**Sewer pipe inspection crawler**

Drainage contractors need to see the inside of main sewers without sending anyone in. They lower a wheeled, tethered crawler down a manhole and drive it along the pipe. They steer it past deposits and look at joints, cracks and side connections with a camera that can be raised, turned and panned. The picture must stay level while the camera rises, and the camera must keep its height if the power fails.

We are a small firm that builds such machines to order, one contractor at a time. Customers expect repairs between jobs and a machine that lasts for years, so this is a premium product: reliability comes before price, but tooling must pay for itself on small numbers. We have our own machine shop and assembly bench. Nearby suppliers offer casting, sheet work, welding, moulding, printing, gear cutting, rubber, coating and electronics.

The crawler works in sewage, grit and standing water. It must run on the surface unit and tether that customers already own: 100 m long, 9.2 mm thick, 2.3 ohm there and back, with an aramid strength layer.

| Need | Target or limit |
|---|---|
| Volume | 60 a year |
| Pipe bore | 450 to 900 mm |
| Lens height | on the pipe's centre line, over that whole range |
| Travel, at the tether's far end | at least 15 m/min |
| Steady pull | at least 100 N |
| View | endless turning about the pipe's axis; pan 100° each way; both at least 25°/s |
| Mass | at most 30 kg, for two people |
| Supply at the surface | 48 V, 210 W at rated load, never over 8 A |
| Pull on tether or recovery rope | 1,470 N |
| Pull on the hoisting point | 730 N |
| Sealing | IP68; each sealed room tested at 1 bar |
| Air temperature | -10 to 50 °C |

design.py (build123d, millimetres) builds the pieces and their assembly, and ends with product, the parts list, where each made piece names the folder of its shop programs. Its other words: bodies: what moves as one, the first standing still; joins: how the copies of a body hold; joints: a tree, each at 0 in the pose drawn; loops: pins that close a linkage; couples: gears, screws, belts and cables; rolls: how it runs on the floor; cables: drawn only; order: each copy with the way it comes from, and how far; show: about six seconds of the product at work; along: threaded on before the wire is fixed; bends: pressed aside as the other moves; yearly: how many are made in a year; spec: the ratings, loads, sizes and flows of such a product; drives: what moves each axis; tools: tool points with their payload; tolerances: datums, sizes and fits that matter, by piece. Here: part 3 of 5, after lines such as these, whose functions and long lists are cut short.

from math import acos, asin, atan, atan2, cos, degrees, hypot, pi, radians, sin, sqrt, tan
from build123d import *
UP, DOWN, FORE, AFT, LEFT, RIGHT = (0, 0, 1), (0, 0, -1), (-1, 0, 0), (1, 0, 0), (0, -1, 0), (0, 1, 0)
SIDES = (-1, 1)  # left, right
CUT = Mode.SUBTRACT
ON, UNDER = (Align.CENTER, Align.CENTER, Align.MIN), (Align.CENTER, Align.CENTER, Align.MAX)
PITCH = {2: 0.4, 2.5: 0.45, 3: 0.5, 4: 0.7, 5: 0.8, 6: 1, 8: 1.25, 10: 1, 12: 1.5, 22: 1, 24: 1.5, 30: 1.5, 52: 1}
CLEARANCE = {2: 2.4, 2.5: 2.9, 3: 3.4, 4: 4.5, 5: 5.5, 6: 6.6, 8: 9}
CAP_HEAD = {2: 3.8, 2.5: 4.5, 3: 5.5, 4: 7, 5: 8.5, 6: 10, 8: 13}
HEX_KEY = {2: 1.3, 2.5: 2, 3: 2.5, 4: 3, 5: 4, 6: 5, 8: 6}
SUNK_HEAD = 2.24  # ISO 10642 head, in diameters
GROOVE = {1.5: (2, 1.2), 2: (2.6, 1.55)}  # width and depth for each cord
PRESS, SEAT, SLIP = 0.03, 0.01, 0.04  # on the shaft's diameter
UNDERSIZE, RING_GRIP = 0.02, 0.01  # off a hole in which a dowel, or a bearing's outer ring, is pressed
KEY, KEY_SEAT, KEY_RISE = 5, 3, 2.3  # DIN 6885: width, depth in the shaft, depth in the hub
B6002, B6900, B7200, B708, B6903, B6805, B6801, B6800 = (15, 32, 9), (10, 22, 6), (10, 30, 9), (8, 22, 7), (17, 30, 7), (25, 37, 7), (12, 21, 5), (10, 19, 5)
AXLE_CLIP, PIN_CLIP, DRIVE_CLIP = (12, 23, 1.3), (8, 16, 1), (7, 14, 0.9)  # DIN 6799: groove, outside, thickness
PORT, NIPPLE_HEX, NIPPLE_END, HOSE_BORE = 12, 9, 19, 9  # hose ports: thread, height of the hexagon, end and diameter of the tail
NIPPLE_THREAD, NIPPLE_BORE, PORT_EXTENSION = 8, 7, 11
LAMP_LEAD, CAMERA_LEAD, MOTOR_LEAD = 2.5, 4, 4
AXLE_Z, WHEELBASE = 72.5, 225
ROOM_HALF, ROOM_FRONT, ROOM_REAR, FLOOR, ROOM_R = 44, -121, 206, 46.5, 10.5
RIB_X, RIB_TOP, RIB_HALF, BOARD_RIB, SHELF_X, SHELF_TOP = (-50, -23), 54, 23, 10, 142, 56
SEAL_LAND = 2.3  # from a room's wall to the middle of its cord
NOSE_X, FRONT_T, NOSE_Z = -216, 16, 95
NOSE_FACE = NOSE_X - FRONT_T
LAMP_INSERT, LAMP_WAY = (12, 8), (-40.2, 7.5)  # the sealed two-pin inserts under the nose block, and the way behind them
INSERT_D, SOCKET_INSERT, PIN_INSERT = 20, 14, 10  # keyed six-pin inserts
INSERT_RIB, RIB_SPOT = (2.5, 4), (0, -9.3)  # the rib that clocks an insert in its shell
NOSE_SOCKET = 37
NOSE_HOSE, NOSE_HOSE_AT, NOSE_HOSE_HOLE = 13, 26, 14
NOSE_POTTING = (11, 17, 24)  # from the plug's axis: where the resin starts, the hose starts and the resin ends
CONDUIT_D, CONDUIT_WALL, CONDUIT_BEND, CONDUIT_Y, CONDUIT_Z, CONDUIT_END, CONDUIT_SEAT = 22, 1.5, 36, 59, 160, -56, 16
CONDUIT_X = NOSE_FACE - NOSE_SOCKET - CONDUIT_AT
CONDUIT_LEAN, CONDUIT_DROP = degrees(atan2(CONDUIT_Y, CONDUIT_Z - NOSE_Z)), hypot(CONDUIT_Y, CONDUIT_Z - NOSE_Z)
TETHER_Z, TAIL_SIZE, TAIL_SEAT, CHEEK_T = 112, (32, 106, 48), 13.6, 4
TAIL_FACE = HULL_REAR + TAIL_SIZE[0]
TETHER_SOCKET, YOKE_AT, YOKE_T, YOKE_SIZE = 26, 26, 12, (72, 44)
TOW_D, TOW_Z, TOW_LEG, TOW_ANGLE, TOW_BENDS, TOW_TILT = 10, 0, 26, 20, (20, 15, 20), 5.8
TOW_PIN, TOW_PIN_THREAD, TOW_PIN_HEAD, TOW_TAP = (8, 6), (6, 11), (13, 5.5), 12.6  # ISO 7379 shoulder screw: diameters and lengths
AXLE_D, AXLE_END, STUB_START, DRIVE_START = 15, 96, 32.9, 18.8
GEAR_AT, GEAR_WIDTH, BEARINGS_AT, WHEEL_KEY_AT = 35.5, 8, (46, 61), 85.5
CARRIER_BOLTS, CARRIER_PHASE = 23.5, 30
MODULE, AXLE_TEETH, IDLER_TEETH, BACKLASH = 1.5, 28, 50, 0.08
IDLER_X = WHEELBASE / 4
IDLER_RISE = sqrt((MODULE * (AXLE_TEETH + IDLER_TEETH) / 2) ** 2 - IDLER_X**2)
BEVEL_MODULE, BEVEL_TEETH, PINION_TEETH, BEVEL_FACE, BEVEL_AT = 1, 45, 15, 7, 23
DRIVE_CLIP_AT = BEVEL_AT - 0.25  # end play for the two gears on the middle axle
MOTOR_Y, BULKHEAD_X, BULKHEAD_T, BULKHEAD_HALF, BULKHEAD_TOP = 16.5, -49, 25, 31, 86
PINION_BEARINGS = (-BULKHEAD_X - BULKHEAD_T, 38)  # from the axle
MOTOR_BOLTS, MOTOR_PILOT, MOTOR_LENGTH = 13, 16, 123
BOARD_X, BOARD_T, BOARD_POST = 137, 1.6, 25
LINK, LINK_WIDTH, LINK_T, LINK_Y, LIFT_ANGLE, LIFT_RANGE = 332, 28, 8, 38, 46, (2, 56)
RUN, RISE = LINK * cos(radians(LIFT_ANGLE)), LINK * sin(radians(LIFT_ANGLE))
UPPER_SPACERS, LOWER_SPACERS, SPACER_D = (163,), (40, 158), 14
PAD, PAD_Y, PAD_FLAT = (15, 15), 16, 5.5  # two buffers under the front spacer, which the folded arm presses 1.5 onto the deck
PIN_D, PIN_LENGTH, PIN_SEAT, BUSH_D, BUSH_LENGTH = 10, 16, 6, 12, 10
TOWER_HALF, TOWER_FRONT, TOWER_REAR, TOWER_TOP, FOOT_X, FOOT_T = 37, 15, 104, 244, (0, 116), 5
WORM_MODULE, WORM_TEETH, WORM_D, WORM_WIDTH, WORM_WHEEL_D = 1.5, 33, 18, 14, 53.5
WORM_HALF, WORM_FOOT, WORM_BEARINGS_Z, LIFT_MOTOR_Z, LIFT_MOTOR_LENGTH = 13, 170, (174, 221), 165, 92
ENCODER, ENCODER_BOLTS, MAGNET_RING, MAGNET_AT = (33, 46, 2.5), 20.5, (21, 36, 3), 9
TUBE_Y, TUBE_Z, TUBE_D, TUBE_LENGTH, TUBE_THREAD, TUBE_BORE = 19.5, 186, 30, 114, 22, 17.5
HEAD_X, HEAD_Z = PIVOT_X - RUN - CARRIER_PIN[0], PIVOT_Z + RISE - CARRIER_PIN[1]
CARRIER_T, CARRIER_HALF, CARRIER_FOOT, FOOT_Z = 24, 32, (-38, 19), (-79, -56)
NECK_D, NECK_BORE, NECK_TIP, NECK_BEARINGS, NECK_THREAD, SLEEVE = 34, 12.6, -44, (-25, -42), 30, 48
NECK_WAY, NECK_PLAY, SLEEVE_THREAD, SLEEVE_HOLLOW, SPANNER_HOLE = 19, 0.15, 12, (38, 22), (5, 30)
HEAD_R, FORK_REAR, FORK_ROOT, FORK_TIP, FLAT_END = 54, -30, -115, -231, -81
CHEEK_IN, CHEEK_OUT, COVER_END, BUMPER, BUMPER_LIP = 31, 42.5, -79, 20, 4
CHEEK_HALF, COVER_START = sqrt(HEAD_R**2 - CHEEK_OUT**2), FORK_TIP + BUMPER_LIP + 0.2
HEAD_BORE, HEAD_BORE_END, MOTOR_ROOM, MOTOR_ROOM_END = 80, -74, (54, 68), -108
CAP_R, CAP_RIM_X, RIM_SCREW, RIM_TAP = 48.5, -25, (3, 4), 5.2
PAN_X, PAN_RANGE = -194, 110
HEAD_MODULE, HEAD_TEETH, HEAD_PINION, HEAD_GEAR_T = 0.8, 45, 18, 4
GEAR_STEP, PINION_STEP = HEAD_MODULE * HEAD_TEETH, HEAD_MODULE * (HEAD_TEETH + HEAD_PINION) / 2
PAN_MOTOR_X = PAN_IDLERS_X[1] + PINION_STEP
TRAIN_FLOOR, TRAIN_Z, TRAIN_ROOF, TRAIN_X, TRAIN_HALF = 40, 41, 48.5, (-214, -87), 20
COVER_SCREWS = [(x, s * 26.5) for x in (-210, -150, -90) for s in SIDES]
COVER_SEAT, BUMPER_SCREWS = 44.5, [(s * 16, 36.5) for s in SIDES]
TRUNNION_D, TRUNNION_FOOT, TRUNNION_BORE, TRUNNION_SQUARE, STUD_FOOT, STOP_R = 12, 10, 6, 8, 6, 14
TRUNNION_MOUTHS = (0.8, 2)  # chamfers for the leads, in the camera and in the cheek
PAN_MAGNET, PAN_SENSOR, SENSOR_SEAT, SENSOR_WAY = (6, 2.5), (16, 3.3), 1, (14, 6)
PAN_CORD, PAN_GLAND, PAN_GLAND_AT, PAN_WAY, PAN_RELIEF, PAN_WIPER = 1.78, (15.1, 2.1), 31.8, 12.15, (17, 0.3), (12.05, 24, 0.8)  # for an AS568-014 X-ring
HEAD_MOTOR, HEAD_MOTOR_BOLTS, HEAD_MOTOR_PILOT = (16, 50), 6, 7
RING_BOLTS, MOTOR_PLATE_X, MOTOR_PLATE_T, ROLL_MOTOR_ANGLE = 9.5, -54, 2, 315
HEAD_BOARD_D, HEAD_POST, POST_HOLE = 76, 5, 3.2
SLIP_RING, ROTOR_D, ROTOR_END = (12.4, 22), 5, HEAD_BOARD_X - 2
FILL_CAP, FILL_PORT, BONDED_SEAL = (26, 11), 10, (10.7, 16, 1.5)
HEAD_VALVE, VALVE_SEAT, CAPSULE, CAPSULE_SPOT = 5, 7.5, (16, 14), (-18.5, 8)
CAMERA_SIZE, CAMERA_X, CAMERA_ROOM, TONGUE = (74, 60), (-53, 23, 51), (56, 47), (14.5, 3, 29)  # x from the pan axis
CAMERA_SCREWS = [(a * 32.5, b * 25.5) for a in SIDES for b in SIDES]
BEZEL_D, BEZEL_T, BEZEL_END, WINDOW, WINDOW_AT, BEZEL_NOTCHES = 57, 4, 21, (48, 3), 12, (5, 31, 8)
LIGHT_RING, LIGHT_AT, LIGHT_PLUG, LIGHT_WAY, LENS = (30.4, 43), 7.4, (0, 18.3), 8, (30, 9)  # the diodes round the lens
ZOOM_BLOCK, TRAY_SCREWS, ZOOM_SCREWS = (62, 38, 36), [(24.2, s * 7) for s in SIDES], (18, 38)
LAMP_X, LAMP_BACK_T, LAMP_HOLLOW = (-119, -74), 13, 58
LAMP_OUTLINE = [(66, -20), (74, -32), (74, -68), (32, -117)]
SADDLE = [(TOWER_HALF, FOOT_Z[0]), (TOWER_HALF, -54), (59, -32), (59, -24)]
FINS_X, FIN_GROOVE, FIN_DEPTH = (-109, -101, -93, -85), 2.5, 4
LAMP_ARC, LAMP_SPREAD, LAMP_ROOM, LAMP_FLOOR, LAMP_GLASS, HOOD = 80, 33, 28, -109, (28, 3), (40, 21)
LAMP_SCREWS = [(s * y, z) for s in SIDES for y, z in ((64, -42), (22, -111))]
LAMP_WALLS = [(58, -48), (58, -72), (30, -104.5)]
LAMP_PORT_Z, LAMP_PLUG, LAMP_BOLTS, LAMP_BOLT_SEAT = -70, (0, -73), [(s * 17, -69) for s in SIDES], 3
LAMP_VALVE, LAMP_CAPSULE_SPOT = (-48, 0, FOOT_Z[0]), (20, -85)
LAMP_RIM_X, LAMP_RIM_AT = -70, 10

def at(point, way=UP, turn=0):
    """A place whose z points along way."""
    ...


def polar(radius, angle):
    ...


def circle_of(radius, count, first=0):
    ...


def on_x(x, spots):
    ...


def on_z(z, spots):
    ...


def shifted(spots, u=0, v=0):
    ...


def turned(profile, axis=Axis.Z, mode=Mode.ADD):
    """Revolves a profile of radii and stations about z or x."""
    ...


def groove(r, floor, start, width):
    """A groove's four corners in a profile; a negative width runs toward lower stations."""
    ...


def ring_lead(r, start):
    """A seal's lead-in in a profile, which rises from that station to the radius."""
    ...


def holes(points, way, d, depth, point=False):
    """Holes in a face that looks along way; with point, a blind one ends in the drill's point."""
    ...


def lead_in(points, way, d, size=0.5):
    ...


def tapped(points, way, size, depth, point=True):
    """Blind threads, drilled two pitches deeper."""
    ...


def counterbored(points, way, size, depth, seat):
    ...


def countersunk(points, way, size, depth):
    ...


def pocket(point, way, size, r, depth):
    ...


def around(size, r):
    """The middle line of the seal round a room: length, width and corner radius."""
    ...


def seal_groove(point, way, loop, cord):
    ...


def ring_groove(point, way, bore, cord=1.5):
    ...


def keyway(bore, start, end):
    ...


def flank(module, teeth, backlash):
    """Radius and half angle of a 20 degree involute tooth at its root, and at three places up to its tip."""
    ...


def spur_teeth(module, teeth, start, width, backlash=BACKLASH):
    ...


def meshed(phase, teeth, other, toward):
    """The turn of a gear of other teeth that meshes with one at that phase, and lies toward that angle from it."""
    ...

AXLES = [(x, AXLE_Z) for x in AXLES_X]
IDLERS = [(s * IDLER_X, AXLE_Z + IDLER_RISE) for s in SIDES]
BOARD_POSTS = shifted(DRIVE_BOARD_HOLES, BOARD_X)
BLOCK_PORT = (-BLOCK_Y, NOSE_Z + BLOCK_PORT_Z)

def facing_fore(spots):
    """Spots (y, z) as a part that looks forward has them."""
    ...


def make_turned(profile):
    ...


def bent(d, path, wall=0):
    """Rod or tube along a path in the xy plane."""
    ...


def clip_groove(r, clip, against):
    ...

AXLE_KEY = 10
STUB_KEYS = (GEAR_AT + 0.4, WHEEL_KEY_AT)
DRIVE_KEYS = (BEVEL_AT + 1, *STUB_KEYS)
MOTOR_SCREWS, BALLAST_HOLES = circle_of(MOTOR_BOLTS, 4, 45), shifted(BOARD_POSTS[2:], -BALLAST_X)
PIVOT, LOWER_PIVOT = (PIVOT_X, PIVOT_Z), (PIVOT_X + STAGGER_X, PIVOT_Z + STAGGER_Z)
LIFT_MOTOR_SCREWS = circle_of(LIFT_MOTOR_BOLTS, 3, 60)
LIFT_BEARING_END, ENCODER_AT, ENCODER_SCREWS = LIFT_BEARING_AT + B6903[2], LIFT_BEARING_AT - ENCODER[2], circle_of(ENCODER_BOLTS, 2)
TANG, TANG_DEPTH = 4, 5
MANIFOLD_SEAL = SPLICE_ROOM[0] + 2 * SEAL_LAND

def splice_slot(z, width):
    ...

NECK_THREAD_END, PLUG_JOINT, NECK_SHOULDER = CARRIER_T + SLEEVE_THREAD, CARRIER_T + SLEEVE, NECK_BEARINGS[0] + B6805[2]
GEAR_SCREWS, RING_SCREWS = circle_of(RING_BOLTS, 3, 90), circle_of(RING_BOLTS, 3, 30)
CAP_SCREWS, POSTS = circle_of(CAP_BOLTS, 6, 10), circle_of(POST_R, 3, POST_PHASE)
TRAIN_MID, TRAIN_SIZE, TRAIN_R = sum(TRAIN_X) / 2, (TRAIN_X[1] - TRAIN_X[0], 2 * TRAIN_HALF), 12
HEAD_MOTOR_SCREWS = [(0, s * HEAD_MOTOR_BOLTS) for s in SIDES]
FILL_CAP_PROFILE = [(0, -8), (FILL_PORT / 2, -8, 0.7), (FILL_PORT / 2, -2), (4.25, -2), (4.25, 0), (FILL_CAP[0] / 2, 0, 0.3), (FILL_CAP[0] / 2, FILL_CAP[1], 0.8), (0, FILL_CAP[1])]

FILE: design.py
def make_head_fill_cap():
    """It carries the valve by which the head is emptied of air and filled with nitrogen."""
    with BuildPart() as cap:
        turned(FILL_CAP_PROFILE)
        holes([(0, 0, FILL_CAP[1])], UP, 11, FILL_CAP[1] - VALVE_SEAT)
        holes([(0, 0, VALVE_SEAT)], UP, HEAD_VALVE, 7)
        holes([(0, 0, VALVE_SEAT)], UP, HEAD_VALVE - PITCH[HEAD_VALVE], VALVE_SEAT + 8)
    return cap.part


def make_cheek_cover():
    with BuildPart() as cover:
        with BuildSketch(Plane.YZ.offset(COVER_START)):
            Circle(HEAD_R)
            with Locations((0, CHEEK_OUT)):
                Rectangle(2 * CHEEK_HALF - 0.8, HEAD_R, align=(Align.CENTER, Align.MIN), mode=Mode.INTERSECT)
        extrude(amount=COVER_END - 0.2 - COVER_START)
        pocket((TRAIN_MID, 0, CHEEK_OUT), DOWN, TRAIN_SIZE, TRAIN_R, TRAIN_ROOF - CHEEK_OUT)
        holes([(PAN_X, 0, TRAIN_ROOF)], DOWN, PAN_SENSOR[0] + 0.1, SENSOR_SEAT)
        counterbored(on_z(HEAD_R, COVER_SCREWS), UP, 2.5, HEAD_R - CHEEK_OUT, HEAD_R - COVER_SEAT)
    return cover.part


BUMPER_NOSE = 8


def make_bumper():
    with BuildPart() as bumper:
        turned([(0, BUMPER_LIP), (HEAD_R, BUMPER_LIP), (HEAD_R, -BUMPER, BUMPER_NOSE), (0, -BUMPER)], Axis.X)
        with Locations((0, 0, CHEEK_IN)):
            Box(2 * BUMPER, 2 * CHEEK_HALF, HEAD_R, align=ON, mode=Mode.INTERSECT)
        Box(BUMPER, 2 * HEAD_R, CHEEK_OUT + 0.1, align=(Align.MIN, Align.CENTER, Align.MIN), mode=CUT)  # its lip reaches over the cheek to the cover
        counterbored(on_x(-BUMPER, BUMPER_SCREWS), FORE, 4, BUMPER, 8)
    return bumper.part


CAMERA_WALL, RING_SEAT = (CAMERA_ROOM[1] / 2, CAMERA_SIZE[1] / 2), (TRUNNION_FOOT + 2 * GROOVE[1.5][1], GROOVE[1.5][0])
TRUNNION_CLIP_AT, TRUNNION_END, TRUNNION_R = CAMERA_WALL[0] - 0.05, CAMERA_WALL[0] - 3, (TRUNNION_FOOT - SLIP / 2) / 2
SQUARE_RELIEF, SQUARE_NECK = (10.2, 3), (9, 0.9)  # the square starts below the O-ring's seat, to leave room for a lead-in behind it
SQUARE_TOP = CAMERA_WALL[1] - SQUARE_RELIEF[1] + 0.1


def trunnion_outside(clip, top, neck=()):
    """A push fit in the bearing and in the camera's wall; between its collar and a clip inside the camera it needs no press.
    It goes in greased, and its end, the step behind its groove or neck, and its land each lead into the rings."""
    land = (TRUNNION_D - SEAT) / 2
    *recesses, (_, step) = *clip_groove(TRUNNION_R, clip, TRUNNION_CLIP_AT), *neck
    return [*ring_lead(TRUNNION_R, TRUNNION_END), *recesses, *ring_lead(TRUNNION_R, step), (TRUNNION_R, CAMERA_WALL[1] + 0.1), *ring_lead(land, CAMERA_WALL[1] + 0.1),
            (land, TRAIN_FLOOR), (7.3, TRAIN_FLOOR), (7.3, top)]


DRIVE_TRUNNION_TOP = TRAIN_Z + HEAD_GEAR_T
DRIVE_TRUNNION_PROFILE = [(0, TRUNNION_END), *trunnion_outside(DRIVE_CLIP, TRAIN_Z, groove(TRUNNION_R, SQUARE_NECK[0] / 2, SQUARE_TOP - SQUARE_NECK[1], SQUARE_NECK[1])),
                          ((TRUNNION_D + PRESS) / 2, TRAIN_Z), ((TRUNNION_D + PRESS) / 2, DRIVE_TRUNNION_TOP, 0.3), (0, DRIVE_TRUNNION_TOP)]
HOLLOW_TRUNNION_PROFILE = [(TRUNNION_BORE / 2, TRUNNION_END, TRUNNION_MOUTHS[0]), *trunnion_outside(PIN_CLIP, TRAIN_Z + 0.5), (TRUNNION_BORE / 2, TRAIN_Z + 0.5, TRUNNION_MOUTHS[1])]
STUD_CLIP_AT = TRAIN_Z + HEAD_GEAR_T + 0.1
STUD_PROFILE = [(0, TRAIN_FLOOR - 6), ((STUD_FOOT + PRESS) / 2, TRAIN_FLOOR - 6, 0.4), ((STUD_FOOT + PRESS) / 2, TRAIN_FLOOR), (7.5, TRAIN_FLOOR), (7.5, TRAIN_Z - 0.05), (TRUNNION_D / 2 - 0.03, TRAIN_Z - 0.05),
                *groove(TRUNNION_D / 2 - 0.03, PIN_CLIP[0] / 2, STUD_CLIP_AT, PIN_CLIP[2] + 0.1), (TRUNNION_D / 2 - 0.03, TRAIN_ROOF - 0.4, 0.3), (0, TRAIN_ROOF - 0.4)]


def make_drive_trunnion():
    """Its square turns the camera, and its top carries the pan sensor's magnet."""
    with BuildPart() as trunnion:
        turned(DRIVE_TRUNNION_PROFILE)
        with BuildSketch(Plane.XY.offset(TRUNNION_END)):
            Circle(TRUNNION_FOOT)
            RectangleRounded(TRUNNION_SQUARE - SLIP, TRUNNION_SQUARE - SLIP, 1.8, mode=CUT)
        extrude(amount=SQUARE_TOP - TRUNNION_END, mode=CUT)
        holes([(0, 0, DRIVE_TRUNNION_TOP)], UP, PAN_MAGNET[0] + 0.1, PAN_MAGNET[1])
    return trunnion.part


def make_hollow_trunnion():
    return make_turned(HOLLOW_TRUNNION_PROFILE)


def make_gear_stud():
    return make_turned(STUD_PROFILE)


HEAD_BACKLASH, HEAD_SHAFT, HEAD_FLAT, STOP_PIN = 0.05, 3, 1, (3, 6)


def make_pan_gear():
    with BuildPart() as gear:
        spur_teeth(HEAD_MODULE, HEAD_TEETH, 0, HEAD_GEAR_T, HEAD_BACKLASH)
        holes([(0, 0, 0)], DOWN, TRUNNION_D, HEAD_GEAR_T)
        lead_in([(0, 0, 0)], DOWN, TRUNNION_D, 0.3)
        holes([(STOP_R, 0, 0)], DOWN, STOP_PIN[0] - UNDERSIZE, HEAD_GEAR_T)
    return gear.part


def make_head_pinion():
    with BuildPart() as pinion:
        spur_teeth(HEAD_MODULE, HEAD_PINION, 0, HEAD_GEAR_T, HEAD_BACKLASH)
        with BuildSketch():  # for the 3 mm motor shaft with its flat
            Circle(HEAD_SHAFT / 2)
            with Locations((HEAD_FLAT, 0)):
                Rectangle(HEAD_SHAFT, HEAD_SHAFT, align=(Align.MIN, Align.CENTER), mode=CUT)
        extrude(amount=HEAD_GEAR_T, mode=CUT)
    return pinion.part


NECK_GEAR_T, NECK_GEAR_RIM = 5, NECK_TIP - NECK_BEARINGS[1] + NECK_PLAY
NECK_GEAR_HUB = [(NECK_BORE / 2, 0), (B6805[0] / 2 + 0.02, 0), (B6805[0] / 2 + 0.02, NECK_GEAR_RIM), (14.3, NECK_GEAR_RIM), (14.3, 0)]


def make_neck_gear():
    """It seats on the neck's tip, and its rim keeps the head's bearings on with a little end play."""
    with BuildPart() as gear:
        spur_teeth(HEAD_MODULE, HEAD_TEETH, 0, NECK_GEAR_T, HEAD_BACKLASH)
        turned(NECK_GEAR_HUB[1:])
        holes([(0, 0, 0)], DOWN, NECK_BORE, NECK_GEAR_T)
        countersunk(on_z(NECK_GEAR_T, GEAR_SCREWS), UP, 2.5, NECK_GEAR_T)
        holes(on_z(NECK_GEAR_T, RING_SCREWS), UP, 2.5, NECK_GEAR_T)
    return gear.part


ROLL_MOTOR = polar(PINION_STEP, ROLL_MOTOR_ANGLE)
ROLL_MOTOR_SCREWS = shifted(circle_of(HEAD_MOTOR_BOLTS, 2, ROLL_MOTOR_ANGLE + 90), *ROLL_MOTOR)


def make_motor_plate():
    with BuildPart() as plate:
        with BuildSketch():
            Circle(HEAD_BOARD_D / 2)
            Circle(14, mode=CUT)
            for spots, d in ((POSTS, POST_HOLE), ([ROLL_MOTOR], HEAD_MOTOR_PILOT), (ROLL_MOTOR_SCREWS, CLEARANCE[2])):
                with Locations(*facing_fore(spots)):
                    Circle(d / 2, mode=CUT)
        extrude(amount=MOTOR_PLATE_T)
    return plate.part


HEAD_BOARD_NOTCH, HEAD_BOARD_EYE = 19, ROTOR_D + 0.2


def make_head_board():
    with BuildPart() as board:
        with BuildSketch():
            Circle(HEAD_BOARD_D / 2)
            Circle(HEAD_BOARD_EYE / 2, mode=CUT)
            with Locations(*facing_fore(POSTS)):
                Circle(1.6, mode=CUT)
            SlotCenterPoint(*facing_fore([polar(PINION_STEP + 10, ROLL_MOTOR_ANGLE), ROLL_MOTOR]), HEAD_BOARD_NOTCH, mode=CUT)
        extrude(amount=BOARD_T)
    return board.part


# ======== Camera module; x from the pan axis
CAMERA_SEAL, BACK_R = around(CAMERA_ROOM, ROOM_R), 8


def camera_section(x):
    with BuildSketch(Plane.YZ.offset(x)) as section:
        RectangleRounded(*CAMERA_SIZE, 3)
    return section.sketch


def tongues(play, mode):
    length, thick, high = TONGUE
    with BuildSketch(Plane.YZ.offset(CAMERA_X[1])) as section:
        with Locations(*[(s * CAMERA_SIZE[0] / 2, 0) for s in SIDES]):
            RectangleRounded(2 * (thick + play), high + 2 * play, thick - 0.3)
        Rectangle(*CAMERA_SIZE, mode=Mode.INTERSECT)
    extrude(section.sketch, amount=length + play, mode=mode)


def make_camera_body():
    front, rear, _ = CAMERA_X
    with BuildPart() as body:
        extrude(camera_section(front), amount=rear - front)
        tongues(0, Mode.ADD)
        pocket((front, 0, 0), FORE, CAMERA_ROOM, ROOM_R, rear - front)
        seal_groove((front, 0, 0), FORE, CAMERA_SEAL, 1.5)
        for x, way in ((front, FORE), (rear, AFT)):
            tapped(on_x(x, CAMERA_SCREWS), way, 3, 7)
        for s in SIDES:
            holes([(0, 0, s * CAMERA_WALL[1])], (0, 0, s), *RING_SEAT)
            lead_in([(0, 0, s * CAMERA_WALL[1])], (0, 0, s), RING_SEAT[0], 0.3)
        holes([(0, 0, CAMERA_WALL[1])], UP, *SQUARE_RELIEF)
        pocket((0, 0, CAMERA_WALL[1]), UP, (TRUNNION_SQUARE, TRUNNION_SQUARE), 1.7, 8)
        holes([(0, 0, -CAMERA_WALL[1])], DOWN, TRUNNION_FOOT, 8)
    return body.part


def make_camera_back():
    _, start, end = CAMERA_X
    with BuildPart() as back:
        extrude(camera_section(start), amount=end - start)
        with BuildSketch():
            with Locations((end - 30, 0)):
                RectangleRounded(60, CAMERA_SIZE[0] + 0.02, BACK_R)
        extrude(amount=40, both=True, mode=Mode.INTERSECT)
        tongues(0.2, CUT)
        pocket((start, 0, 0), FORE, CAMERA_ROOM, ROOM_R, end - start - 3)
        seal_groove((start, 0, 0), FORE, CAMERA_SEAL, 1.5)
        counterbored(on_x(end, CAMERA_SCREWS), AFT, 3, end - start, end - start - 14)
    return back.part


WINDOW_SEAT = WINDOW_AT - GROOVE[1.5][1]
RING_THREAD, RING_AT, RING_BORE = 52, WINDOW_AT + WINDOW[1], 45
BEZEL_TURNED = [(BEZEL_D / 2, BEZEL_T), (BEZEL_D / 2, BEZEL_END - 3), (BEZEL_D / 2 + 1, BEZEL_END - 3), (BEZEL_D / 2 + 1, BEZEL_END, 1), (RING_THREAD / 2, BEZEL_END), (RING_THREAD / 2, RING_AT + 2),
                (RING_THREAD / 2 + 0.3, RING_AT + 2), (RING_THREAD / 2 + 0.3, RING_AT), (WINDOW[0] / 2 + 0.15, RING_AT), (WINDOW[0] / 2 + 0.15, WINDOW_SEAT), (LIGHT_RING[1] / 2 + 0.2, WINDOW_SEAT),
                (LIGHT_RING[1] / 2 + 0.2, LIGHT_AT), (17, LIGHT_AT), (17, 0)]
WINDOW_RING_PROFILE = [(RING_BORE / 2, RING_AT), (RING_THREAD / 2, RING_AT, 0.7), (RING_THREAD / 2, BEZEL_END + 1.5, 0.7), (RING_BORE / 2 + 1.2, BEZEL_END + 1.5), (RING_BORE / 2, RING_AT + 2)]
RIM_NOTCHES = circle_of(BEZEL_NOTCHES[1], BEZEL_NOTCHES[2], 180 / BEZEL_NOTCHES[2])


def make_lens_bezel():
    """z looks forward."""
    with BuildPart() as bezel:
        with BuildSketch():
            RectangleRounded(*CAMERA_SIZE, 3)
            Circle(25, mode=CUT)
        extrude(amount=BEZEL_T)
        turned([(BEZEL_D / 2, 0), *BEZEL_TURNED])
        countersunk(on_z(BEZEL_T, CAMERA_SCREWS), UP, 3, BEZEL_T)
        tapped(on_z(0, TRAY_SCREWS), DOWN, 3, 5.8)
        holes(on_z(LIGHT_AT, [LIGHT_PLUG]), UP, LIGHT_WAY, LIGHT_AT)
        holes(on_z(BEZEL_END, RIM_NOTCHES), UP, BEZEL_NOTCHES[0], 3)
    return bezel.part


def make_light_ring():
    """Six diodes that look where the camera looks; it is bonded to the bezel, which cools it."""
    with BuildPart() as board:
        with BuildSketch():
            Circle(LIGHT_RING[1] / 2)
            Circle(LIGHT_RING[0] / 2, mode=CUT)
        extrude(amount=BOARD_T)
    return board.part


SPANNER_SLOT = (3.2, 1.2)


def make_window_ring():
    """It bottoms on the bezel's step, which sets the squeeze of the window's O-ring."""
    with BuildPart() as ring:
        turned(WINDOW_RING_PROFILE)
        with Locations((0, 0, BEZEL_END + 1.5)):  # for a lens spanner
            Box(RING_THREAD, *SPANNER_SLOT, align=UNDER, mode=CUT)
    return ring.part


def make_camera_tray():
    """x from the bezel's inner face."""
    side = ZOOM_BLOCK[1] / 2
    with BuildPart() as tray:
        with BuildSketch():
            Polygon((0, side), (46, side), (46, side + 2), (5, side + 2), (5, side + 8.5), (0, side + 8.5), align=None)
        extrude(amount=11, both=True)
        holes(on_x(5, TRAY_SCREWS), AFT, CLEARANCE[3], 5)
        holes([(x, side + 2, 0) for x in ZOOM_SCREWS], RIGHT, CLEARANCE[2.5], 2)
    return tray.part


# ======== Lamp
LAMP_WINDOWS = [polar(LAMP_ARC, 270 + k * LAMP_SPREAD) for k in (-1, 0, 1)]
LAMP_BOARD_SCREWS = [polar(LAMP_ARC, 270 + s * LAMP_SPREAD / 2) for s in SIDES]
LAMP_BEZEL_SCREWS = [polar(LAMP_ARC + off, 270 + s * pitches * LAMP_SPREAD) for s in SIDES for off, pitches in ((-15, 0.5), (13, 0.5), (0, 1.5))]
LAMP_SLANT = atan2(LAMP_OUTLINE[2][1] - LAMP_OUTLINE[3][1], LAMP_OUTLINE[2][0] - LAMP_OUTLINE[3][0])
LAMP_RIM_SEATS = [((LAMP_RIM_X, s * (LAMP_OUTLINE[2][0] - LAMP_RIM_AT * cos(LAMP_SLANT)), LAMP_OUTLINE[2][1] - LAMP_RIM_AT * sin(LAMP_SLANT)), (0, s * sin(LAMP_SLANT), -cos(LAMP_SLANT))) for s in SIDES]


def lamp_section(x, inset=0, hollow=LAMP_HOLLOW):
    with BuildSketch(Plane.YZ.offset(x)) as section:
        Polygon(*LAMP_OUTLINE, *[(-y, z) for y, z in LAMP_OUTLINE[::-1]], align=None)
        fillet(section.vertices().group_by(Axis.Y)[-1], 6)
        fillet([v for v in section.vertices() if any(hypot(abs(v.X) - y, v.Y - z) < 0.01 for y, z in LAMP_OUTLINE[1:])], 20)
        if inset:
            offset(amount=-inset)
        if hollow:
            Circle(hollow, mode=CUT)
    return section.sketch


def lamp_room(plane, wider=0):
    """The room behind the three windows, or a line round it."""
    with BuildSketch(plane) as room:
        Polygon(*LAMP_WALLS, *[(-y, z) for y, z in LAMP_WALLS[::-1]], align=None)
        Circle(LAMP_ARC - LAMP_ROOM / 2, mode=CUT)
        fillet(room.vertices(), 7.5)
        if wider:
            offset(amount=wider)
    return room.sketch


def make_lamp_body():
    (front, rear), (wide, deep) = LAMP_X, GROOVE[1.5]
    back = Plane.YZ.offset(rear)
    with BuildPart() as body:
        extrude(lamp_section(front), amount=rear - front, dir=AFT)
        for x in FINS_X:
            with Locations((x, 0, -70)):
                Box(FIN_GROOVE, 160, 120, mode=CUT)
            extrude(lamp_section(x - FIN_GROOVE / 2, FIN_DEPTH), amount=FIN_GROOVE, dir=AFT)
        extrude(lamp_room(back), amount=rear - LAMP_FLOOR, dir=FORE, mode=CUT)
        extrude(lamp_room(back, SEAL_LAND + wide / 2) - lamp_room(back, SEAL_LAND - wide / 2), amount=deep, dir=FORE, mode=CUT)
        holes(on_x(front, LAMP_WINDOWS), FORE, 22, LAMP_FLOOR - front)
        holes(on_x(front, LAMP_WINDOWS), FORE, LAMP_GLASS[0] + 0.3, LAMP_GLASS[1] + GROOVE[1.5][1])
        tapped(on_x(front, LAMP_BEZEL_SCREWS), FORE, 3, 5.8)
        tapped(on_x(rear, LAMP_SCREWS), AFT, 3, 6.8)
        tapped(on_x(LAMP_FLOOR, LAMP_BOARD_SCREWS), AFT, 3, 5.2)
    return body.part


def make_lamp_back():
    start, saddle = LAMP_X[1], CARRIER_FOOT[0]
    with BuildPart() as back:
        extrude(lamp_section(start), amount=LAMP_BACK_T - 5, dir=AFT)
        extrude(lamp_section(start, 2), amount=LAMP_BACK_T, dir=AFT)
        with BuildSketch(Plane.YZ.offset(start)) as cradle:  # the saddle that sits on the carrier's foot and cradles the head
            Polygon(*SADDLE, *[(-y, z) for y, z in SADDLE[::-1]], align=None)
            for k, r in enumerate((6, 9.5)):
                fillet([v for v in cradle.vertices() if abs(v.Y - SADDLE[k][1]) < 0.01], r)
            Circle(LAMP_HOLLOW, mode=CUT)
        extrude(amount=saddle - start, dir=AFT)
        extrude(lamp_room(Plane.YZ.offset(start)), amount=LAMP_BACK_T - 3, dir=AFT, mode=CUT)
        counterbored(on_x(start + LAMP_BACK_T, LAMP_SCREWS), AFT, 3, LAMP_BACK_T, 3)
        tapped(on_x(saddle, LAMP_BOLTS), AFT, 5, 10.3)
        holes([(saddle, 0, LAMP_PORT_Z)], AFT, LAMP_WAY[1], saddle - start)
        ring_groove((saddle, 0, LAMP_PORT_Z), AFT, 9)
        holes([LAMP_VALVE], DOWN, HEAD_VALVE, LAMP_PORT_Z - LAMP_VALVE[2])  # the lamp is filled and tested for leaks through here
        for point, way in LAMP_RIM_SEATS:
            tapped([point], way, RIM_SCREW[0], RIM_TAP)
    return back.part


def make_lamp_bezel():
    face = LAMP_X[0] - 3
    with BuildPart() as bezel:
        extrude(lamp_section(face, 2), amount=3, dir=AFT)
        with Locations(at((LAMP_X[0], *LAMP_WINDOWS[1]), FORE)):
            Cylinder(HOOD[0] / 2, HOOD[1], align=ON)
        holes([(LAMP_X[0] - HOOD[1], *LAMP_WINDOWS[1])], FORE, HOOD[0] - 6, HOOD[1] - 3)
        holes(on_x(face, LAMP_WINDOWS), FORE, 24, 3)
        countersunk(on_x(face, LAMP_BEZEL_SCREWS), FORE, 3, 3)
    return bezel.part


def make_lamp_board():
    """Its top lies on the lamp's floor, with the diodes in the windows."""
    with BuildPart() as board:
        with BuildSketch():
            SlotArc(Edge.make_three_point_arc(*LAMP_WINDOWS), LAMP_ROOM - 1)
        extrude(amount=BOARD_T, dir=UP)
        holes(on_z(BOARD_T, LAMP_BOARD_SCREWS), UP, 3.2, BOARD_T)
    return board.part


# ======== Bought parts
def hex_socket(top, across, depth):
    with BuildSketch(Plane.XY.offset(top)) as socket:
        RegularPolygon(across / 2, 6, major_radius=False)
    extrude(socket.sketch, amount=-depth, mode=CUT)


def hexagon(start, across, height):
    with BuildSketch(Plane.XY.offset(start)) as outline:
        RegularPolygon(across / 2, 6, major_radius=False)
    extrude(outline.sketch, amount=height)


def make_cap_screw(size, length):
    with BuildPart() as screw:
        turned([(0, -length), (size / 2, -length, 0.12 * size), (size / 2, 0), (CAP_HEAD[size] / 2, 0), (CAP_HEAD[size] / 2, size, 0.1 * size), (0, size)])
        hex_socket(size, HEX_KEY[size], 0.55 * size)
    return screw.part


def make_sunk_screw(size, length):
    head = SUNK_HEAD * size / 2
    with BuildPart() as screw:
        turned([(0, -length), (size / 2, -length, 0.1 * size), (size / 2, size / 2 - head), (head, 0), (0, 0)])
        hex_socket(0, 0.64 * size, 0.44 * size)
    return screw.part

def make_button_screw(size, length):
    with BuildPart() as screw:
        turned([(0, -length), (size / 2, -length, 0.12 * size), (size / 2, 0), (0.95 * size, 0), (0.95 * size, 0.1 * size), (0.8 * size, 0.33 * size), (0.42 * size, 0.55 * size), (0, 0.55 * size)])
        hex_socket(0.55 * size, 0.64 * size, 0.35 * size)
    return screw.part


def make_set_screw(size, length):
    with BuildPart() as screw:
        turned([(0, -length), (size / 2, -length, 0.12 * size), (size / 2, 0), (0, 0)])
        hex_socket(0, size / 2, 0.5 * size)
    return screw.part


def make_tow_pin():
    (d, length), (size, depth), (head, height) = TOW_PIN, TOW_PIN_THREAD, TOW_PIN_HEAD
    with BuildPart() as screw:
        turned([(0, -depth), (size / 2, -depth, 0.12 * size), (size / 2, 0), (d / 2, 0), (d / 2, length), (head / 2, length), (head / 2, length + height, 0.6), (0, length + height)])
        hex_socket(length + height, 4, 3.3)
    return screw.part


def make_standoff(length):
    with BuildPart() as post:
        hexagon(0, 5.5, length)
        Cylinder(1.5, 6, align=UNDER)
        holes([(0, 0, length)], UP, 3, min(7, length - 0.6))
    return post.part


def make_dowel(d, length):
    return make_turned([(0, 0), (d / 2, 0, 0.08 * d), (d / 2, length, 0.08 * d), (0, length)])


def make_ring(bore, outside, height):
    return make_turned([(bore / 2, 0), (outside / 2, 0), (outside / 2, height), (bore / 2, height)])


def race(bearing):
    return (bearing[0] + 0.32 * (bearing[1] - bearing[0])) / 2


def make_inner_ring(bearing):
    bore, _, width = bearing
    return make_turned([(bore / 2, 0, 0.3), (race(bearing), 0), (race(bearing), width), (bore / 2, width, 0.3)])


def make_outer_ring(bearing):
    """With its balls and shields, which lie below the rings' faces."""
    (bore, outside, width), inner = bearing, race(bearing) + 0.05
    rim = outside / 2 - 0.16 * (outside - bore)
    return make_turned([(inner, 0.3), (rim, 0.3), (rim, 0), (outside / 2, 0, 0.3), (outside / 2, width, 0.3), (rim, width), (rim, width - 0.3), (inner, width - 0.3)])


def make_angular_inner_ring(bearing):
    """The shaft's thrust comes onto its broad upper face."""
    bore, _, width = bearing
    return make_turned([(bore / 2, 0, 0.3), (race(bearing) - 0.5, 0), (race(bearing) + 1, width), (bore / 2, width, 0.3)])


def make_angular_outer_ring(bearing):
    """With its balls; the thrust leaves by its broad lower face."""
    (bore, outside, width), inner = bearing, race(bearing) + 0.05
    back, face, inset = outside / 2 - 0.18 * (outside - bore), outside / 2 - 0.09 * (outside - bore), 0.3 * 1.5 / width
    return make_turned([(inner - 0.5 + inset, 0.3), (back, 0.3), (back, 0), (outside / 2, 0, 0.3), (outside / 2, width, 0.3), (face, width), (face, width - 0.3), (inner + 1 - inset, width - 0.3)])


def make_lip_seal(seal):
    """Its open side looks along z, toward the water, which presses the lip on."""
    (bore, outside, width), k = seal, min(1, seal[2] / 6)
    return make_turned([(outside / 2 - 1.5 * k, width), (outside / 2, width, 0.3), (outside / 2, 0, 0.3), (bore / 2 + 0.3 * k, 0), (bore / 2 + 0.6 * k, width - 3 * k), (bore / 2, width - 1.8 * k),
                        (bore / 2 + 0.8 * k, width - 0.6 * k), (bore / 2 + 2 * k, width - 0.6 * k), (bore / 2 + 2 * k, 1.5 * k), (outside / 2 - 1.5 * k, 1.5 * k)])


def make_o_ring(bore, cord=1.5):
    with BuildPart() as ring:
        Torus((bore + cord) / 2, cord / 2)
    return ring.part


def make_pan_x_ring():
    """Four lobes, which seal either way; drawn as it lies in its groove."""
    with BuildPart() as ring:
        with BuildSketch(Plane.XZ):
            with Locations(((TRUNNION_D + PAN_GLAND[0]) / 4, 0)):
                Rectangle(0.75 * PAN_CORD, 0.75 * PAN_CORD)
                with GridLocations(0.6 * PAN_CORD, 0.6 * PAN_CORD, 2, 2):
                    Circle(0.2 * PAN_CORD)
        revolve(axis=Axis.Z)
    return ring.part


def make_cord_seal(loop, cord):
    with BuildSketch() as line:
        RectangleRounded(*loop)
    with BuildPart() as seal:
        bent(cord, line.wire())
    return seal.part


def make_lamp_seal():
    with BuildPart() as seal:
        bent(1.5, lamp_room(Plane.XY, SEAL_LAND).wire())
    return seal.part


def make_manifold_seal():
    with BuildPart() as seal:
        bent(1.5, splice_slot(0, MANIFOLD_SEAL).wire())
    return seal.part


def make_e_clip(clip):
    """It opens toward -y."""
    seat, outside, thick = clip
    with BuildPart() as ring:
        with BuildSketch():
            Circle(outside / 2)
            Circle(seat / 2, mode=CUT)
            Polygon((-0.45 * seat, 0), (-0.45 * seat, -0.3 * seat), (-0.75 * seat, -outside / 2), (0.75 * seat, -outside / 2), (0.45 * seat, -0.3 * seat), (0.45 * seat, 0), align=None, mode=CUT)
        extrude(amount=thick)
    return ring.part


def make_key(length):
    with BuildPart() as key:
        with BuildSketch(Plane.YZ):
            with Locations((0, length / 2)):
                SlotOverall(length, KEY, rotation=90)
        extrude(amount=KEY)
    return key.part


def make_wheel_key():
    """Form AB: its outer end is square, for a longer flank."""
    with BuildPart() as key:
        add(make_key(AXLE_KEY))
        with Locations((0, 0, AXLE_KEY)):
            Box(KEY, KEY, KEY, align=(Align.MIN, Align.CENTER, Align.MAX))
    return key.part


def make_bush():
    return make_turned([(PIN_D / 2 + 0.03, 0.9), (9, 0.9), (9, 0), (BUSH_D / 2, 0), (BUSH_D / 2, 1 - BUSH_LENGTH, 0.3), (PIN_D / 2 + 0.03, 1 - BUSH_LENGTH)])


def bevel_teeth(teeth, mate):
    """Straight bevel teeth about z with their apex at the origin; gives the root cone's heel and toe."""
    cone, distance = atan2(teeth, mate), BEVEL_MODULE * hypot(teeth, mate) / 2
    virtual = teeth / cos(cone)
    pitch, toe = BEVEL_MODULE * virtual / 2, 1 - BEVEL_FACE / distance

    def point(radius, angle, share):
        out, across = polar(radius, angle)
        return Vector(distance * sin(cone) + (out - pitch) * cos(cone), across, distance * cos(cone) - (out - pitch) * sin(cone)) * share

    rows = flank(BEVEL_MODULE, virtual, BACKLASH)
    rows[0] = (rows[0][0] - 0.3, rows[0][1])
    ends = []
    for share in (1, toe):
        a, b = ([point(r, s * half, share) for r, half in rows] for s in SIDES)
        ends.append(Wire([Edge.make_line(a[0], a[1]), Edge.make_three_point_arc(*a[1:]), Edge.make_line(a[3], b[3]), Edge.make_three_point_arc(*b[:0:-1]), Edge.make_line(b[1], b[0]), Edge.make_line(b[0], a[0])]))
    with PolarLocations(0, teeth):
        add(Solid.make_loft(ends, ruled=True))
    return [(p.X, p.Z) for p in (point(pitch - 1.25 * BEVEL_MODULE, 0, share) for share in (1.01, toe - 0.01))]


def make_bevel_wheel():
    face, back = BEVEL_AT - MOTOR_Y, GEAR_AT - MOTOR_Y
    with BuildPart() as wheel:
        heel, toe = bevel_teeth(BEVEL_TEETH, PINION_TEETH)
        turned([(AXLE_D / 2, face), (toe[0] - 1, face), toe, heel, (heel[0] - 0.6, heel[1] + 2), (13, heel[1] + 2), (13, back), (AXLE_D / 2, back)])
        keyway(AXLE_D, face, back)
    return wheel.part


PINION_BACK, DRIVE_SHAFT, SHAFT_FLAT, MOTOR_SHAFT = PINION_BEARINGS[1] + B6800[2], 6, 2.5, 21


def make_bevel_pinion():
    """In one with its shank; the motor's shaft slides into its flatted bore, and gives it torque alone."""
    near, far = PINION_BEARINGS
    with BuildPart() as pinion:
        heel, toe = bevel_teeth(PINION_TEETH, BEVEL_TEETH)
        turned([(0, toe[1]), toe, heel, (heel[0], near - 0.6), (7.2, near - 0.6), (7.2, near), ((B6801[0] + SEAT) / 2, near), ((B6801[0] + SEAT) / 2, near + B6801[2]), (5.9, near + B6801[2]), (5.9, far),
                ((B6800[0] + SEAT) / 2, far), ((B6800[0] + SEAT) / 2, PINION_BACK, 0.3), (0, PINION_BACK)])
        with BuildSketch(Plane.XY.offset(PINION_BACK)):
            Circle(DRIVE_SHAFT / 2)
            with Locations((SHAFT_FLAT + SLIP / 2, 0)):
                Rectangle(DRIVE_SHAFT, DRIVE_SHAFT, align=(Align.MIN, Align.CENTER), mode=CUT)
        extrude(amount=-BULKHEAD_X - MOTOR_SHAFT - 0.5 - PINION_BACK, mode=CUT)
    return pinion.part


def make_gearmotor(gearhead, motor, pilot, shaft, screws, size):
    """The case: gearhead and motor as (diameter, end), with the face at z = 0."""
    with BuildPart() as case:
        turned([(shaft / 2 + 0.05, -8), (shaft / 2 + 0.05, 1.5), (pilot / 2 - 0.02, 1.5, 0.2), (pilot / 2 - 0.02, 0), (gearhead[0] / 2, 0, 0.3), (gearhead[0] / 2, -gearhead[1], 0.3),
                (motor[0] / 2, -gearhead[1]), (motor[0] / 2, -motor[1], 1), (0, -motor[1]), (0, -8)])
        holes(on_z(0, screws), UP, size, 2 * size + 0.5)
    return case.part


def make_drive_motor():
    return make_gearmotor((32, 43), (30, MOTOR_LENGTH), MOTOR_PILOT, DRIVE_SHAFT, MOTOR_SCREWS, 3)


def make_drive_motor_shaft():
    with BuildPart() as shaft:
        turned([(0, -7.9), ((DRIVE_SHAFT - SLIP) / 2, -7.9), ((DRIVE_SHAFT - SLIP) / 2, MOTOR_SHAFT, 0.3), (0, MOTOR_SHAFT)])
        with Locations((SHAFT_FLAT, 0, 5)):
            Box(2, 8, MOTOR_SHAFT, align=(Align.MIN, Align.CENTER, Align.MIN), mode=CUT)
    return shaft.part


def make_lift_motor():
    return make_gearmotor((26, 40), (24, LIFT_MOTOR_LENGTH), 12, DRIVE_SHAFT, LIFT_MOTOR_SCREWS, 2.5)


def make_lift_motor_shaft():
    with BuildPart() as shaft:
        turned([(0, -7.9), (DRIVE_SHAFT / 2, -7.9), (DRIVE_SHAFT / 2, 9.5, 0.3), (0, 9.5)])
        for s in SIDES:
            with Locations((0, s * (TANG / 2 + 0.95), 4)):
                Box(8, 2, 6, align=ON, mode=CUT)
    return shaft.part


def make_head_motor():
    return make_gearmotor((HEAD_MOTOR[0], 20), (HEAD_MOTOR[0] - 1, HEAD_MOTOR[1]), HEAD_MOTOR_PILOT, HEAD_SHAFT, HEAD_MOTOR_SCREWS, 2)


def make_head_motor_shaft():
    with BuildPart() as shaft:
        turned([(0, -7.9), ((HEAD_SHAFT - SLIP) / 2, -7.9), ((HEAD_SHAFT - SLIP) / 2, 11.5, 0.3), (0, 11.5)])
        with Locations((HEAD_FLAT - SLIP / 2, 0, 6.5)):
            Box(2, 4, 6, align=(Align.MIN, Align.CENTER, Align.MIN), mode=CUT)
    return shaft.part


def make_slip_ring():
    with BuildPart() as case:
        turned([(0, -SLIP_RING[1]), (SLIP_RING[0] / 2, -SLIP_RING[1]), (SLIP_RING[0] / 2, 0), (12, 0), (12, 1.5), (ROTOR_D / 2 + 0.05, 1.5), (ROTOR_D / 2 + 0.05, -6), (0, -6)])
        holes(on_z(1.5, RING_SCREWS), UP, CLEARANCE[2.5], 1.5)
    return case.part


CONTACTS = circle_of(5, 5, 90) + [(0, 0)]


def make_socket_insert():
    with BuildPart() as insert:
        Cylinder(INSERT_D / 2 - 0.02, SOCKET_INSERT, align=UNDER)
        with Locations(RIB_SPOT):
            Cylinder(INSERT_RIB[0] / 2 - 0.02, INSERT_RIB[1] - 0.3, align=UNDER)
        holes(on_z(0, CONTACTS), UP, 1.5, 8)
        holes([(0, -7.5, 0)], UP, 2.8, 8)  # the key
    return insert.part


def make_pin_insert():
    with BuildPart() as insert:
        Cylinder(INSERT_D / 2 - 0.02, PIN_INSERT, align=ON)
        with Locations(*CONTACTS):
            Cylinder(0.74, 6, align=UNDER)
        with Locations((0, -7.5)):
            Cylinder(1.25, 7, align=UNDER)
        with Locations(RIB_SPOT):
            Cylinder(INSERT_RIB[0] / 2 - 0.02, INSERT_RIB[1] - 0.3, align=ON)
    return insert.part


LAMP_CONTACTS = [((-2.5, 0), 1), ((2.5, 0), 1.5)]  # unequal, so that they mate one way only


def make_lamp_socket_insert():
    with BuildPart() as insert:
        Cylinder(LAMP_INSERT[0] / 2 - 0.02, LAMP_INSERT[1], align=UNDER)
        for place, d in LAMP_CONTACTS:
            holes(on_z(0, [place]), UP, d, 6)
    return insert.part


def make_lamp_pin_insert():
    with BuildPart() as insert:
        Cylinder(LAMP_INSERT[0] / 2 - 0.02, LAMP_INSERT[1], align=ON)
        for place, d in LAMP_CONTACTS:
            with Locations(place):
                Cylinder(d / 2 - 0.01, 5, align=UNDER)
    return insert.part


def make_hose_nipple():
    with BuildPart() as nipple:
        hexagon(0, 19, NIPPLE_HEX)
        turned([(0, -NIPPLE_THREAD), (PORT / 2, -NIPPLE_THREAD, 0.8), (PORT / 2, 0), (HOSE_BORE / 2, 0), (HOSE_BORE / 2, NIPPLE_END, 0.4), (0, NIPPLE_END)])
        holes([(0, 0, NIPPLE_END)], UP, NIPPLE_BORE, NIPPLE_END + NIPPLE_THREAD)
    return nipple.part


def make_port_extension():
    with BuildPart() as extension:
        hexagon(0, 19, NIPPLE_HEX - 1)
        turned([(0, -NIPPLE_THREAD), (PORT / 2, -NIPPLE_THREAD, 0.8), (PORT / 2, 0), (8, 0), (8, PORT_EXTENSION), (0, PORT_EXTENSION)])
        holes([(0, 0, PORT_EXTENSION)], UP, PORT, NIPPLE_THREAD + 1)
        holes([(0, 0, PORT_EXTENSION)], UP, NIPPLE_BORE, PORT_EXTENSION + NIPPLE_THREAD)
    return extension.part


def make_water_stop(lead):
    """Resin that fills a nipple round its lead, whose strands are tinned solid there: water from a cut hose gets no further."""
    return make_ring(lead, NIPPLE_BORE - SLIP, NIPPLE_END)


def make_nose_potting():
    """It holds the nose hose, and stops its water."""
    start, step, end = NOSE_POTTING
    return make_turned([(LAMP_LEAD / 2, start), ((NOSE_HOSE_HOLE - SLIP) / 2, start), ((NOSE_HOSE_HOLE - SLIP) / 2, end), (NOSE_HOSE / 2, end), (NOSE_HOSE / 2, step), (LAMP_LEAD / 2, step)])


def make_hose_clip():
    with BuildPart() as clip:
        turned([(HOSE_BORE / 2, NIPPLE_HEX + 1), (9.3, NIPPLE_HEX + 1, 0.4), (9.3, NIPPLE_END - 0.5, 0.4), (HOSE_BORE / 2, NIPPLE_END - 0.5)])
        with Locations((0, 10.5, NIPPLE_HEX + 5.25)):
            Cylinder(2.8, 12, rotation=(0, 90, 0))
    return clip.part


def make_fill_valve():
    with BuildPart() as valve:
        hexagon(0, 14, 7)
        turned([(0, -6), (5, -6, 0.6), (5, 7), (3.8, 7), (3.8, 46), (6.5, 46), (6.5, 54, 1.5), (0, 54)])
    return valve.part


def make_purge_valve():
    with BuildPart() as valve:
        hexagon(0, 17, 5)
        turned([(0, -8), (PORT / 2, -8, 0.8), (PORT / 2, 0), (4, 0), (4, 11, 1), (0, 11)])
    return valve.part


def make_head_valve():
    with BuildPart() as valve:
        turned([(0, -6), (HEAD_VALVE / 2, -6, 0.5), (HEAD_VALVE / 2, 0), (4.5, 0), (4.5, 3.3, 0.4), (0, 3.3)])
        hex_socket(3.3, 4, 2.5)
    return valve.part


def make_buffer():
    return make_turned([(0, -8), (2, -8, 0.4), (2, 0), (PAD[0] / 2, 0), (PAD[0] / 2, PAD[1], 1), (0, PAD[1])])


def make_lift_encoder():
    with BuildPart() as encoder:
        add(make_ring(*ENCODER))
        holes(on_z(0, ENCODER_SCREWS), DOWN, CLEARANCE[2], ENCODER[2])
    return encoder.part


def make_zoom_block():
    """x from the bezel's inner face."""
    with BuildPart() as block:
        with Locations((2, 0, 0)):
            Box(*ZOOM_BLOCK, align=(Align.MIN, Align.CENTER, Align.CENTER))
        with Locations(at((2, 0, 0), FORE)):
            Cylinder(LENS[0] / 2, LENS[1] + 2, align=ON)
        holes([(-LENS[1], 0, 0)], FORE, 24, 2)
        holes([(x, ZOOM_BLOCK[1] / 2, 0) for x in ZOOM_SCREWS], RIGHT, 2.5, 5)
    return block.part


def make_disc(d, height):
    with BuildPart() as disc:
        Cylinder(d / 2, height, align=ON)
    return disc.part


# ======== Where the copies stand
def side(s, spot, station=0, angle=0):
    """On side s at spot (x, z), looking outward; angle runs from +x toward +z."""
    return at((spot[0], s * station, spot[1]), (0, s, 0), -s * angle)


def along(places, *stations):
    return [p * Pos(0, 0, z) for p in places for z in stations]


def spread(places, spots, z):
    return [p * Pos(x, y, z) for p in places for x, y in spots]


def each(points, way, frame=Location()):
    return [frame * at(p, way) for p in points]


MESH = degrees(atan2(IDLER_RISE, IDLER_X))
MIDDLE_PHASE = 43
IDLER_PHASES = [meshed(MIDDLE_PHASE, AXLE_TEETH, IDLER_TEETH, toward) for toward in (180 - MESH, MESH)]
AXLE_PHASES = [meshed(IDLER_PHASES[0], IDLER_TEETH, AXLE_TEETH, 180 + MESH), MIDDLE_PHASE, meshed(IDLER_PHASES[1], IDLER_TEETH, AXLE_TEETH, -MESH)]
BEVEL_RATIO, PINION_PITCH = BEVEL_TEETH / PINION_TEETH, 360 / PINION_TEETH
PINION_TURN = {s: (90 - 90 * s + s * BEVEL_RATIO * (MIDDLE_PHASE - 180) + PINION_PITCH / 2) % PINION_PITCH + 264 for s in SIDES}
axles = [side(s, spot, 0, phase) for s in SIDES for spot, phase in zip(AXLES, AXLE_PHASES)]
middles, outers = axles[1::3], [a for k, a in enumerate(axles) if k % 3 != 1]
carriers = [side(s, spot) * Rot(0, 0, -(s + 1) * CARRIER_PHASE) for s in SIDES for spot in AXLES]
idlers = [side(s, spot, 0, phase) for s in SIDES for spot, phase in zip(IDLERS, IDLER_PHASES)]
axle_clips = [side(s, spot, (DRIVE_CLIP_AT if k == 1 else GEAR_AT) - AXLE_CLIP[2], 180 if k == 0 else 90) * Rot(0, 0, -90) for s in SIDES for k, spot in enumerate(AXLES)]
idler_clips = [side(s, spot, GEAR_AT - PIN_CLIP[2], 90) * Rot(0, 0, -90) for s in SIDES for spot in IDLERS]
axle_keys = [p * Pos(AXLE_D / 2 - KEY_SEAT, 0, z) for z, places in ((STUB_KEYS[0], axles), (DRIVE_KEYS[0], middles)) for p in places]
pinions = [at((0, s * MOTOR_Y, AXLE_Z), FORE, PINION_TURN[s]) for s in SIDES]
motors = [at((BULKHEAD_X, s * MOTOR_Y, AXLE_Z), AFT) for s in SIDES]
board_posts = on_z(SHELF_TOP, BOARD_POSTS)

NOSE_JOINT = NOSE_FACE - NOSE_SOCKET
nose_plug = at((NOSE_JOINT, 0, NOSE_Z), FORE, CONDUIT_LEAN - 90)
conduit = Location((CONDUIT_X, CONDUIT_Y, CONDUIT_Z), (90 - CONDUIT_LEAN, 0, 0))
block_port = at((NOSE_FACE, *BLOCK_PORT), FORE)
tether = at((TAIL_FACE + TETHER_SOCKET, 0, TETHER_Z), AFT)
YOKE_X = TAIL_FACE + TETHER_SOCKET + YOKE_AT
yoke, TOW_PIVOT = tether * Pos(0, 0, YOKE_AT), (YOKE_X + YOKE_T / 2, 0, TETHER_Z + TOW_Z)
tow_bail = Location(TOW_PIVOT, (0, -TOW_TILT, -90))

ARM_PHASE = 180 - LIFT_ANGLE
UPPER_TIP, LOWER_TIP = [(x - RUN, z + RISE) for x, z in (PIVOT, LOWER_PIVOT)]
upper, lower = [Location((x, 0, z), (0, LIFT_ANGLE, 0)) for x, z in (PIVOT, LOWER_PIVOT)]
lift_shaft = side(-1, PIVOT, 0, ARM_PHASE)
WORM_TURN = -(LIFT_ANGLE * WORM_TEETH % 360)
pivots = [side(s, spot) for spot in (LOWER_PIVOT, UPPER_TIP, LOWER_TIP) for s in SIDES]
spacers = [frame * at((-s, 0, 0), LEFT) for frame, stations in ((upper, UPPER_SPACERS), (lower, LOWER_SPACERS)) for s in stations]
pads = [spacers[2] * at((0, -PAD_FLAT, s * PAD_Y), LEFT) for s in SIDES]
deck_tubes = [at((TOWER_REAR, s * TUBE_Y, TUBE_Z), AFT) for s in SIDES]

head = Location((HEAD_X, 0, HEAD_Z))
camera = head * Pos(PAN_X, 0, 0)
bezel = camera * at((CAMERA_X[0], 0, 0), FORE)
cheeks = [head * Rot(turn, 0, 0) for turn in (0, 180)]
camera_plug = head * at((PLUG_JOINT, 0, 0), FORE)
clamps = [at((NOSE_JOINT, 0, NOSE_Z), AFT), head * at((PLUG_JOINT, 0, 0), AFT)]
PAN_PHASES = [180]
for teeth in (HEAD_TEETH, HEAD_TEETH, HEAD_PINION):
    PAN_PHASES.append(meshed(PAN_PHASES[-1], HEAD_TEETH, teeth, 0))
neck_gear = head * at((NECK_TIP, 0, 0), FORE, 180)
head_motors = [head * at((MOTOR_PLATE_X - MOTOR_PLATE_T, *ROLL_MOTOR), AFT, ROLL_MOTOR_ANGLE), head * at((PAN_MOTOR_X, 0, MOTOR_ROOM[1] / 2))]
head_pinions = [head * at((NECK_TIP - 0.5, *ROLL_MOTOR), FORE, meshed(180, HEAD_TEETH, HEAD_PINION, 360 - ROLL_MOTOR_ANGLE)), head * at((PAN_MOTOR_X, 0, TRAIN_Z), UP, PAN_PHASES[3])]
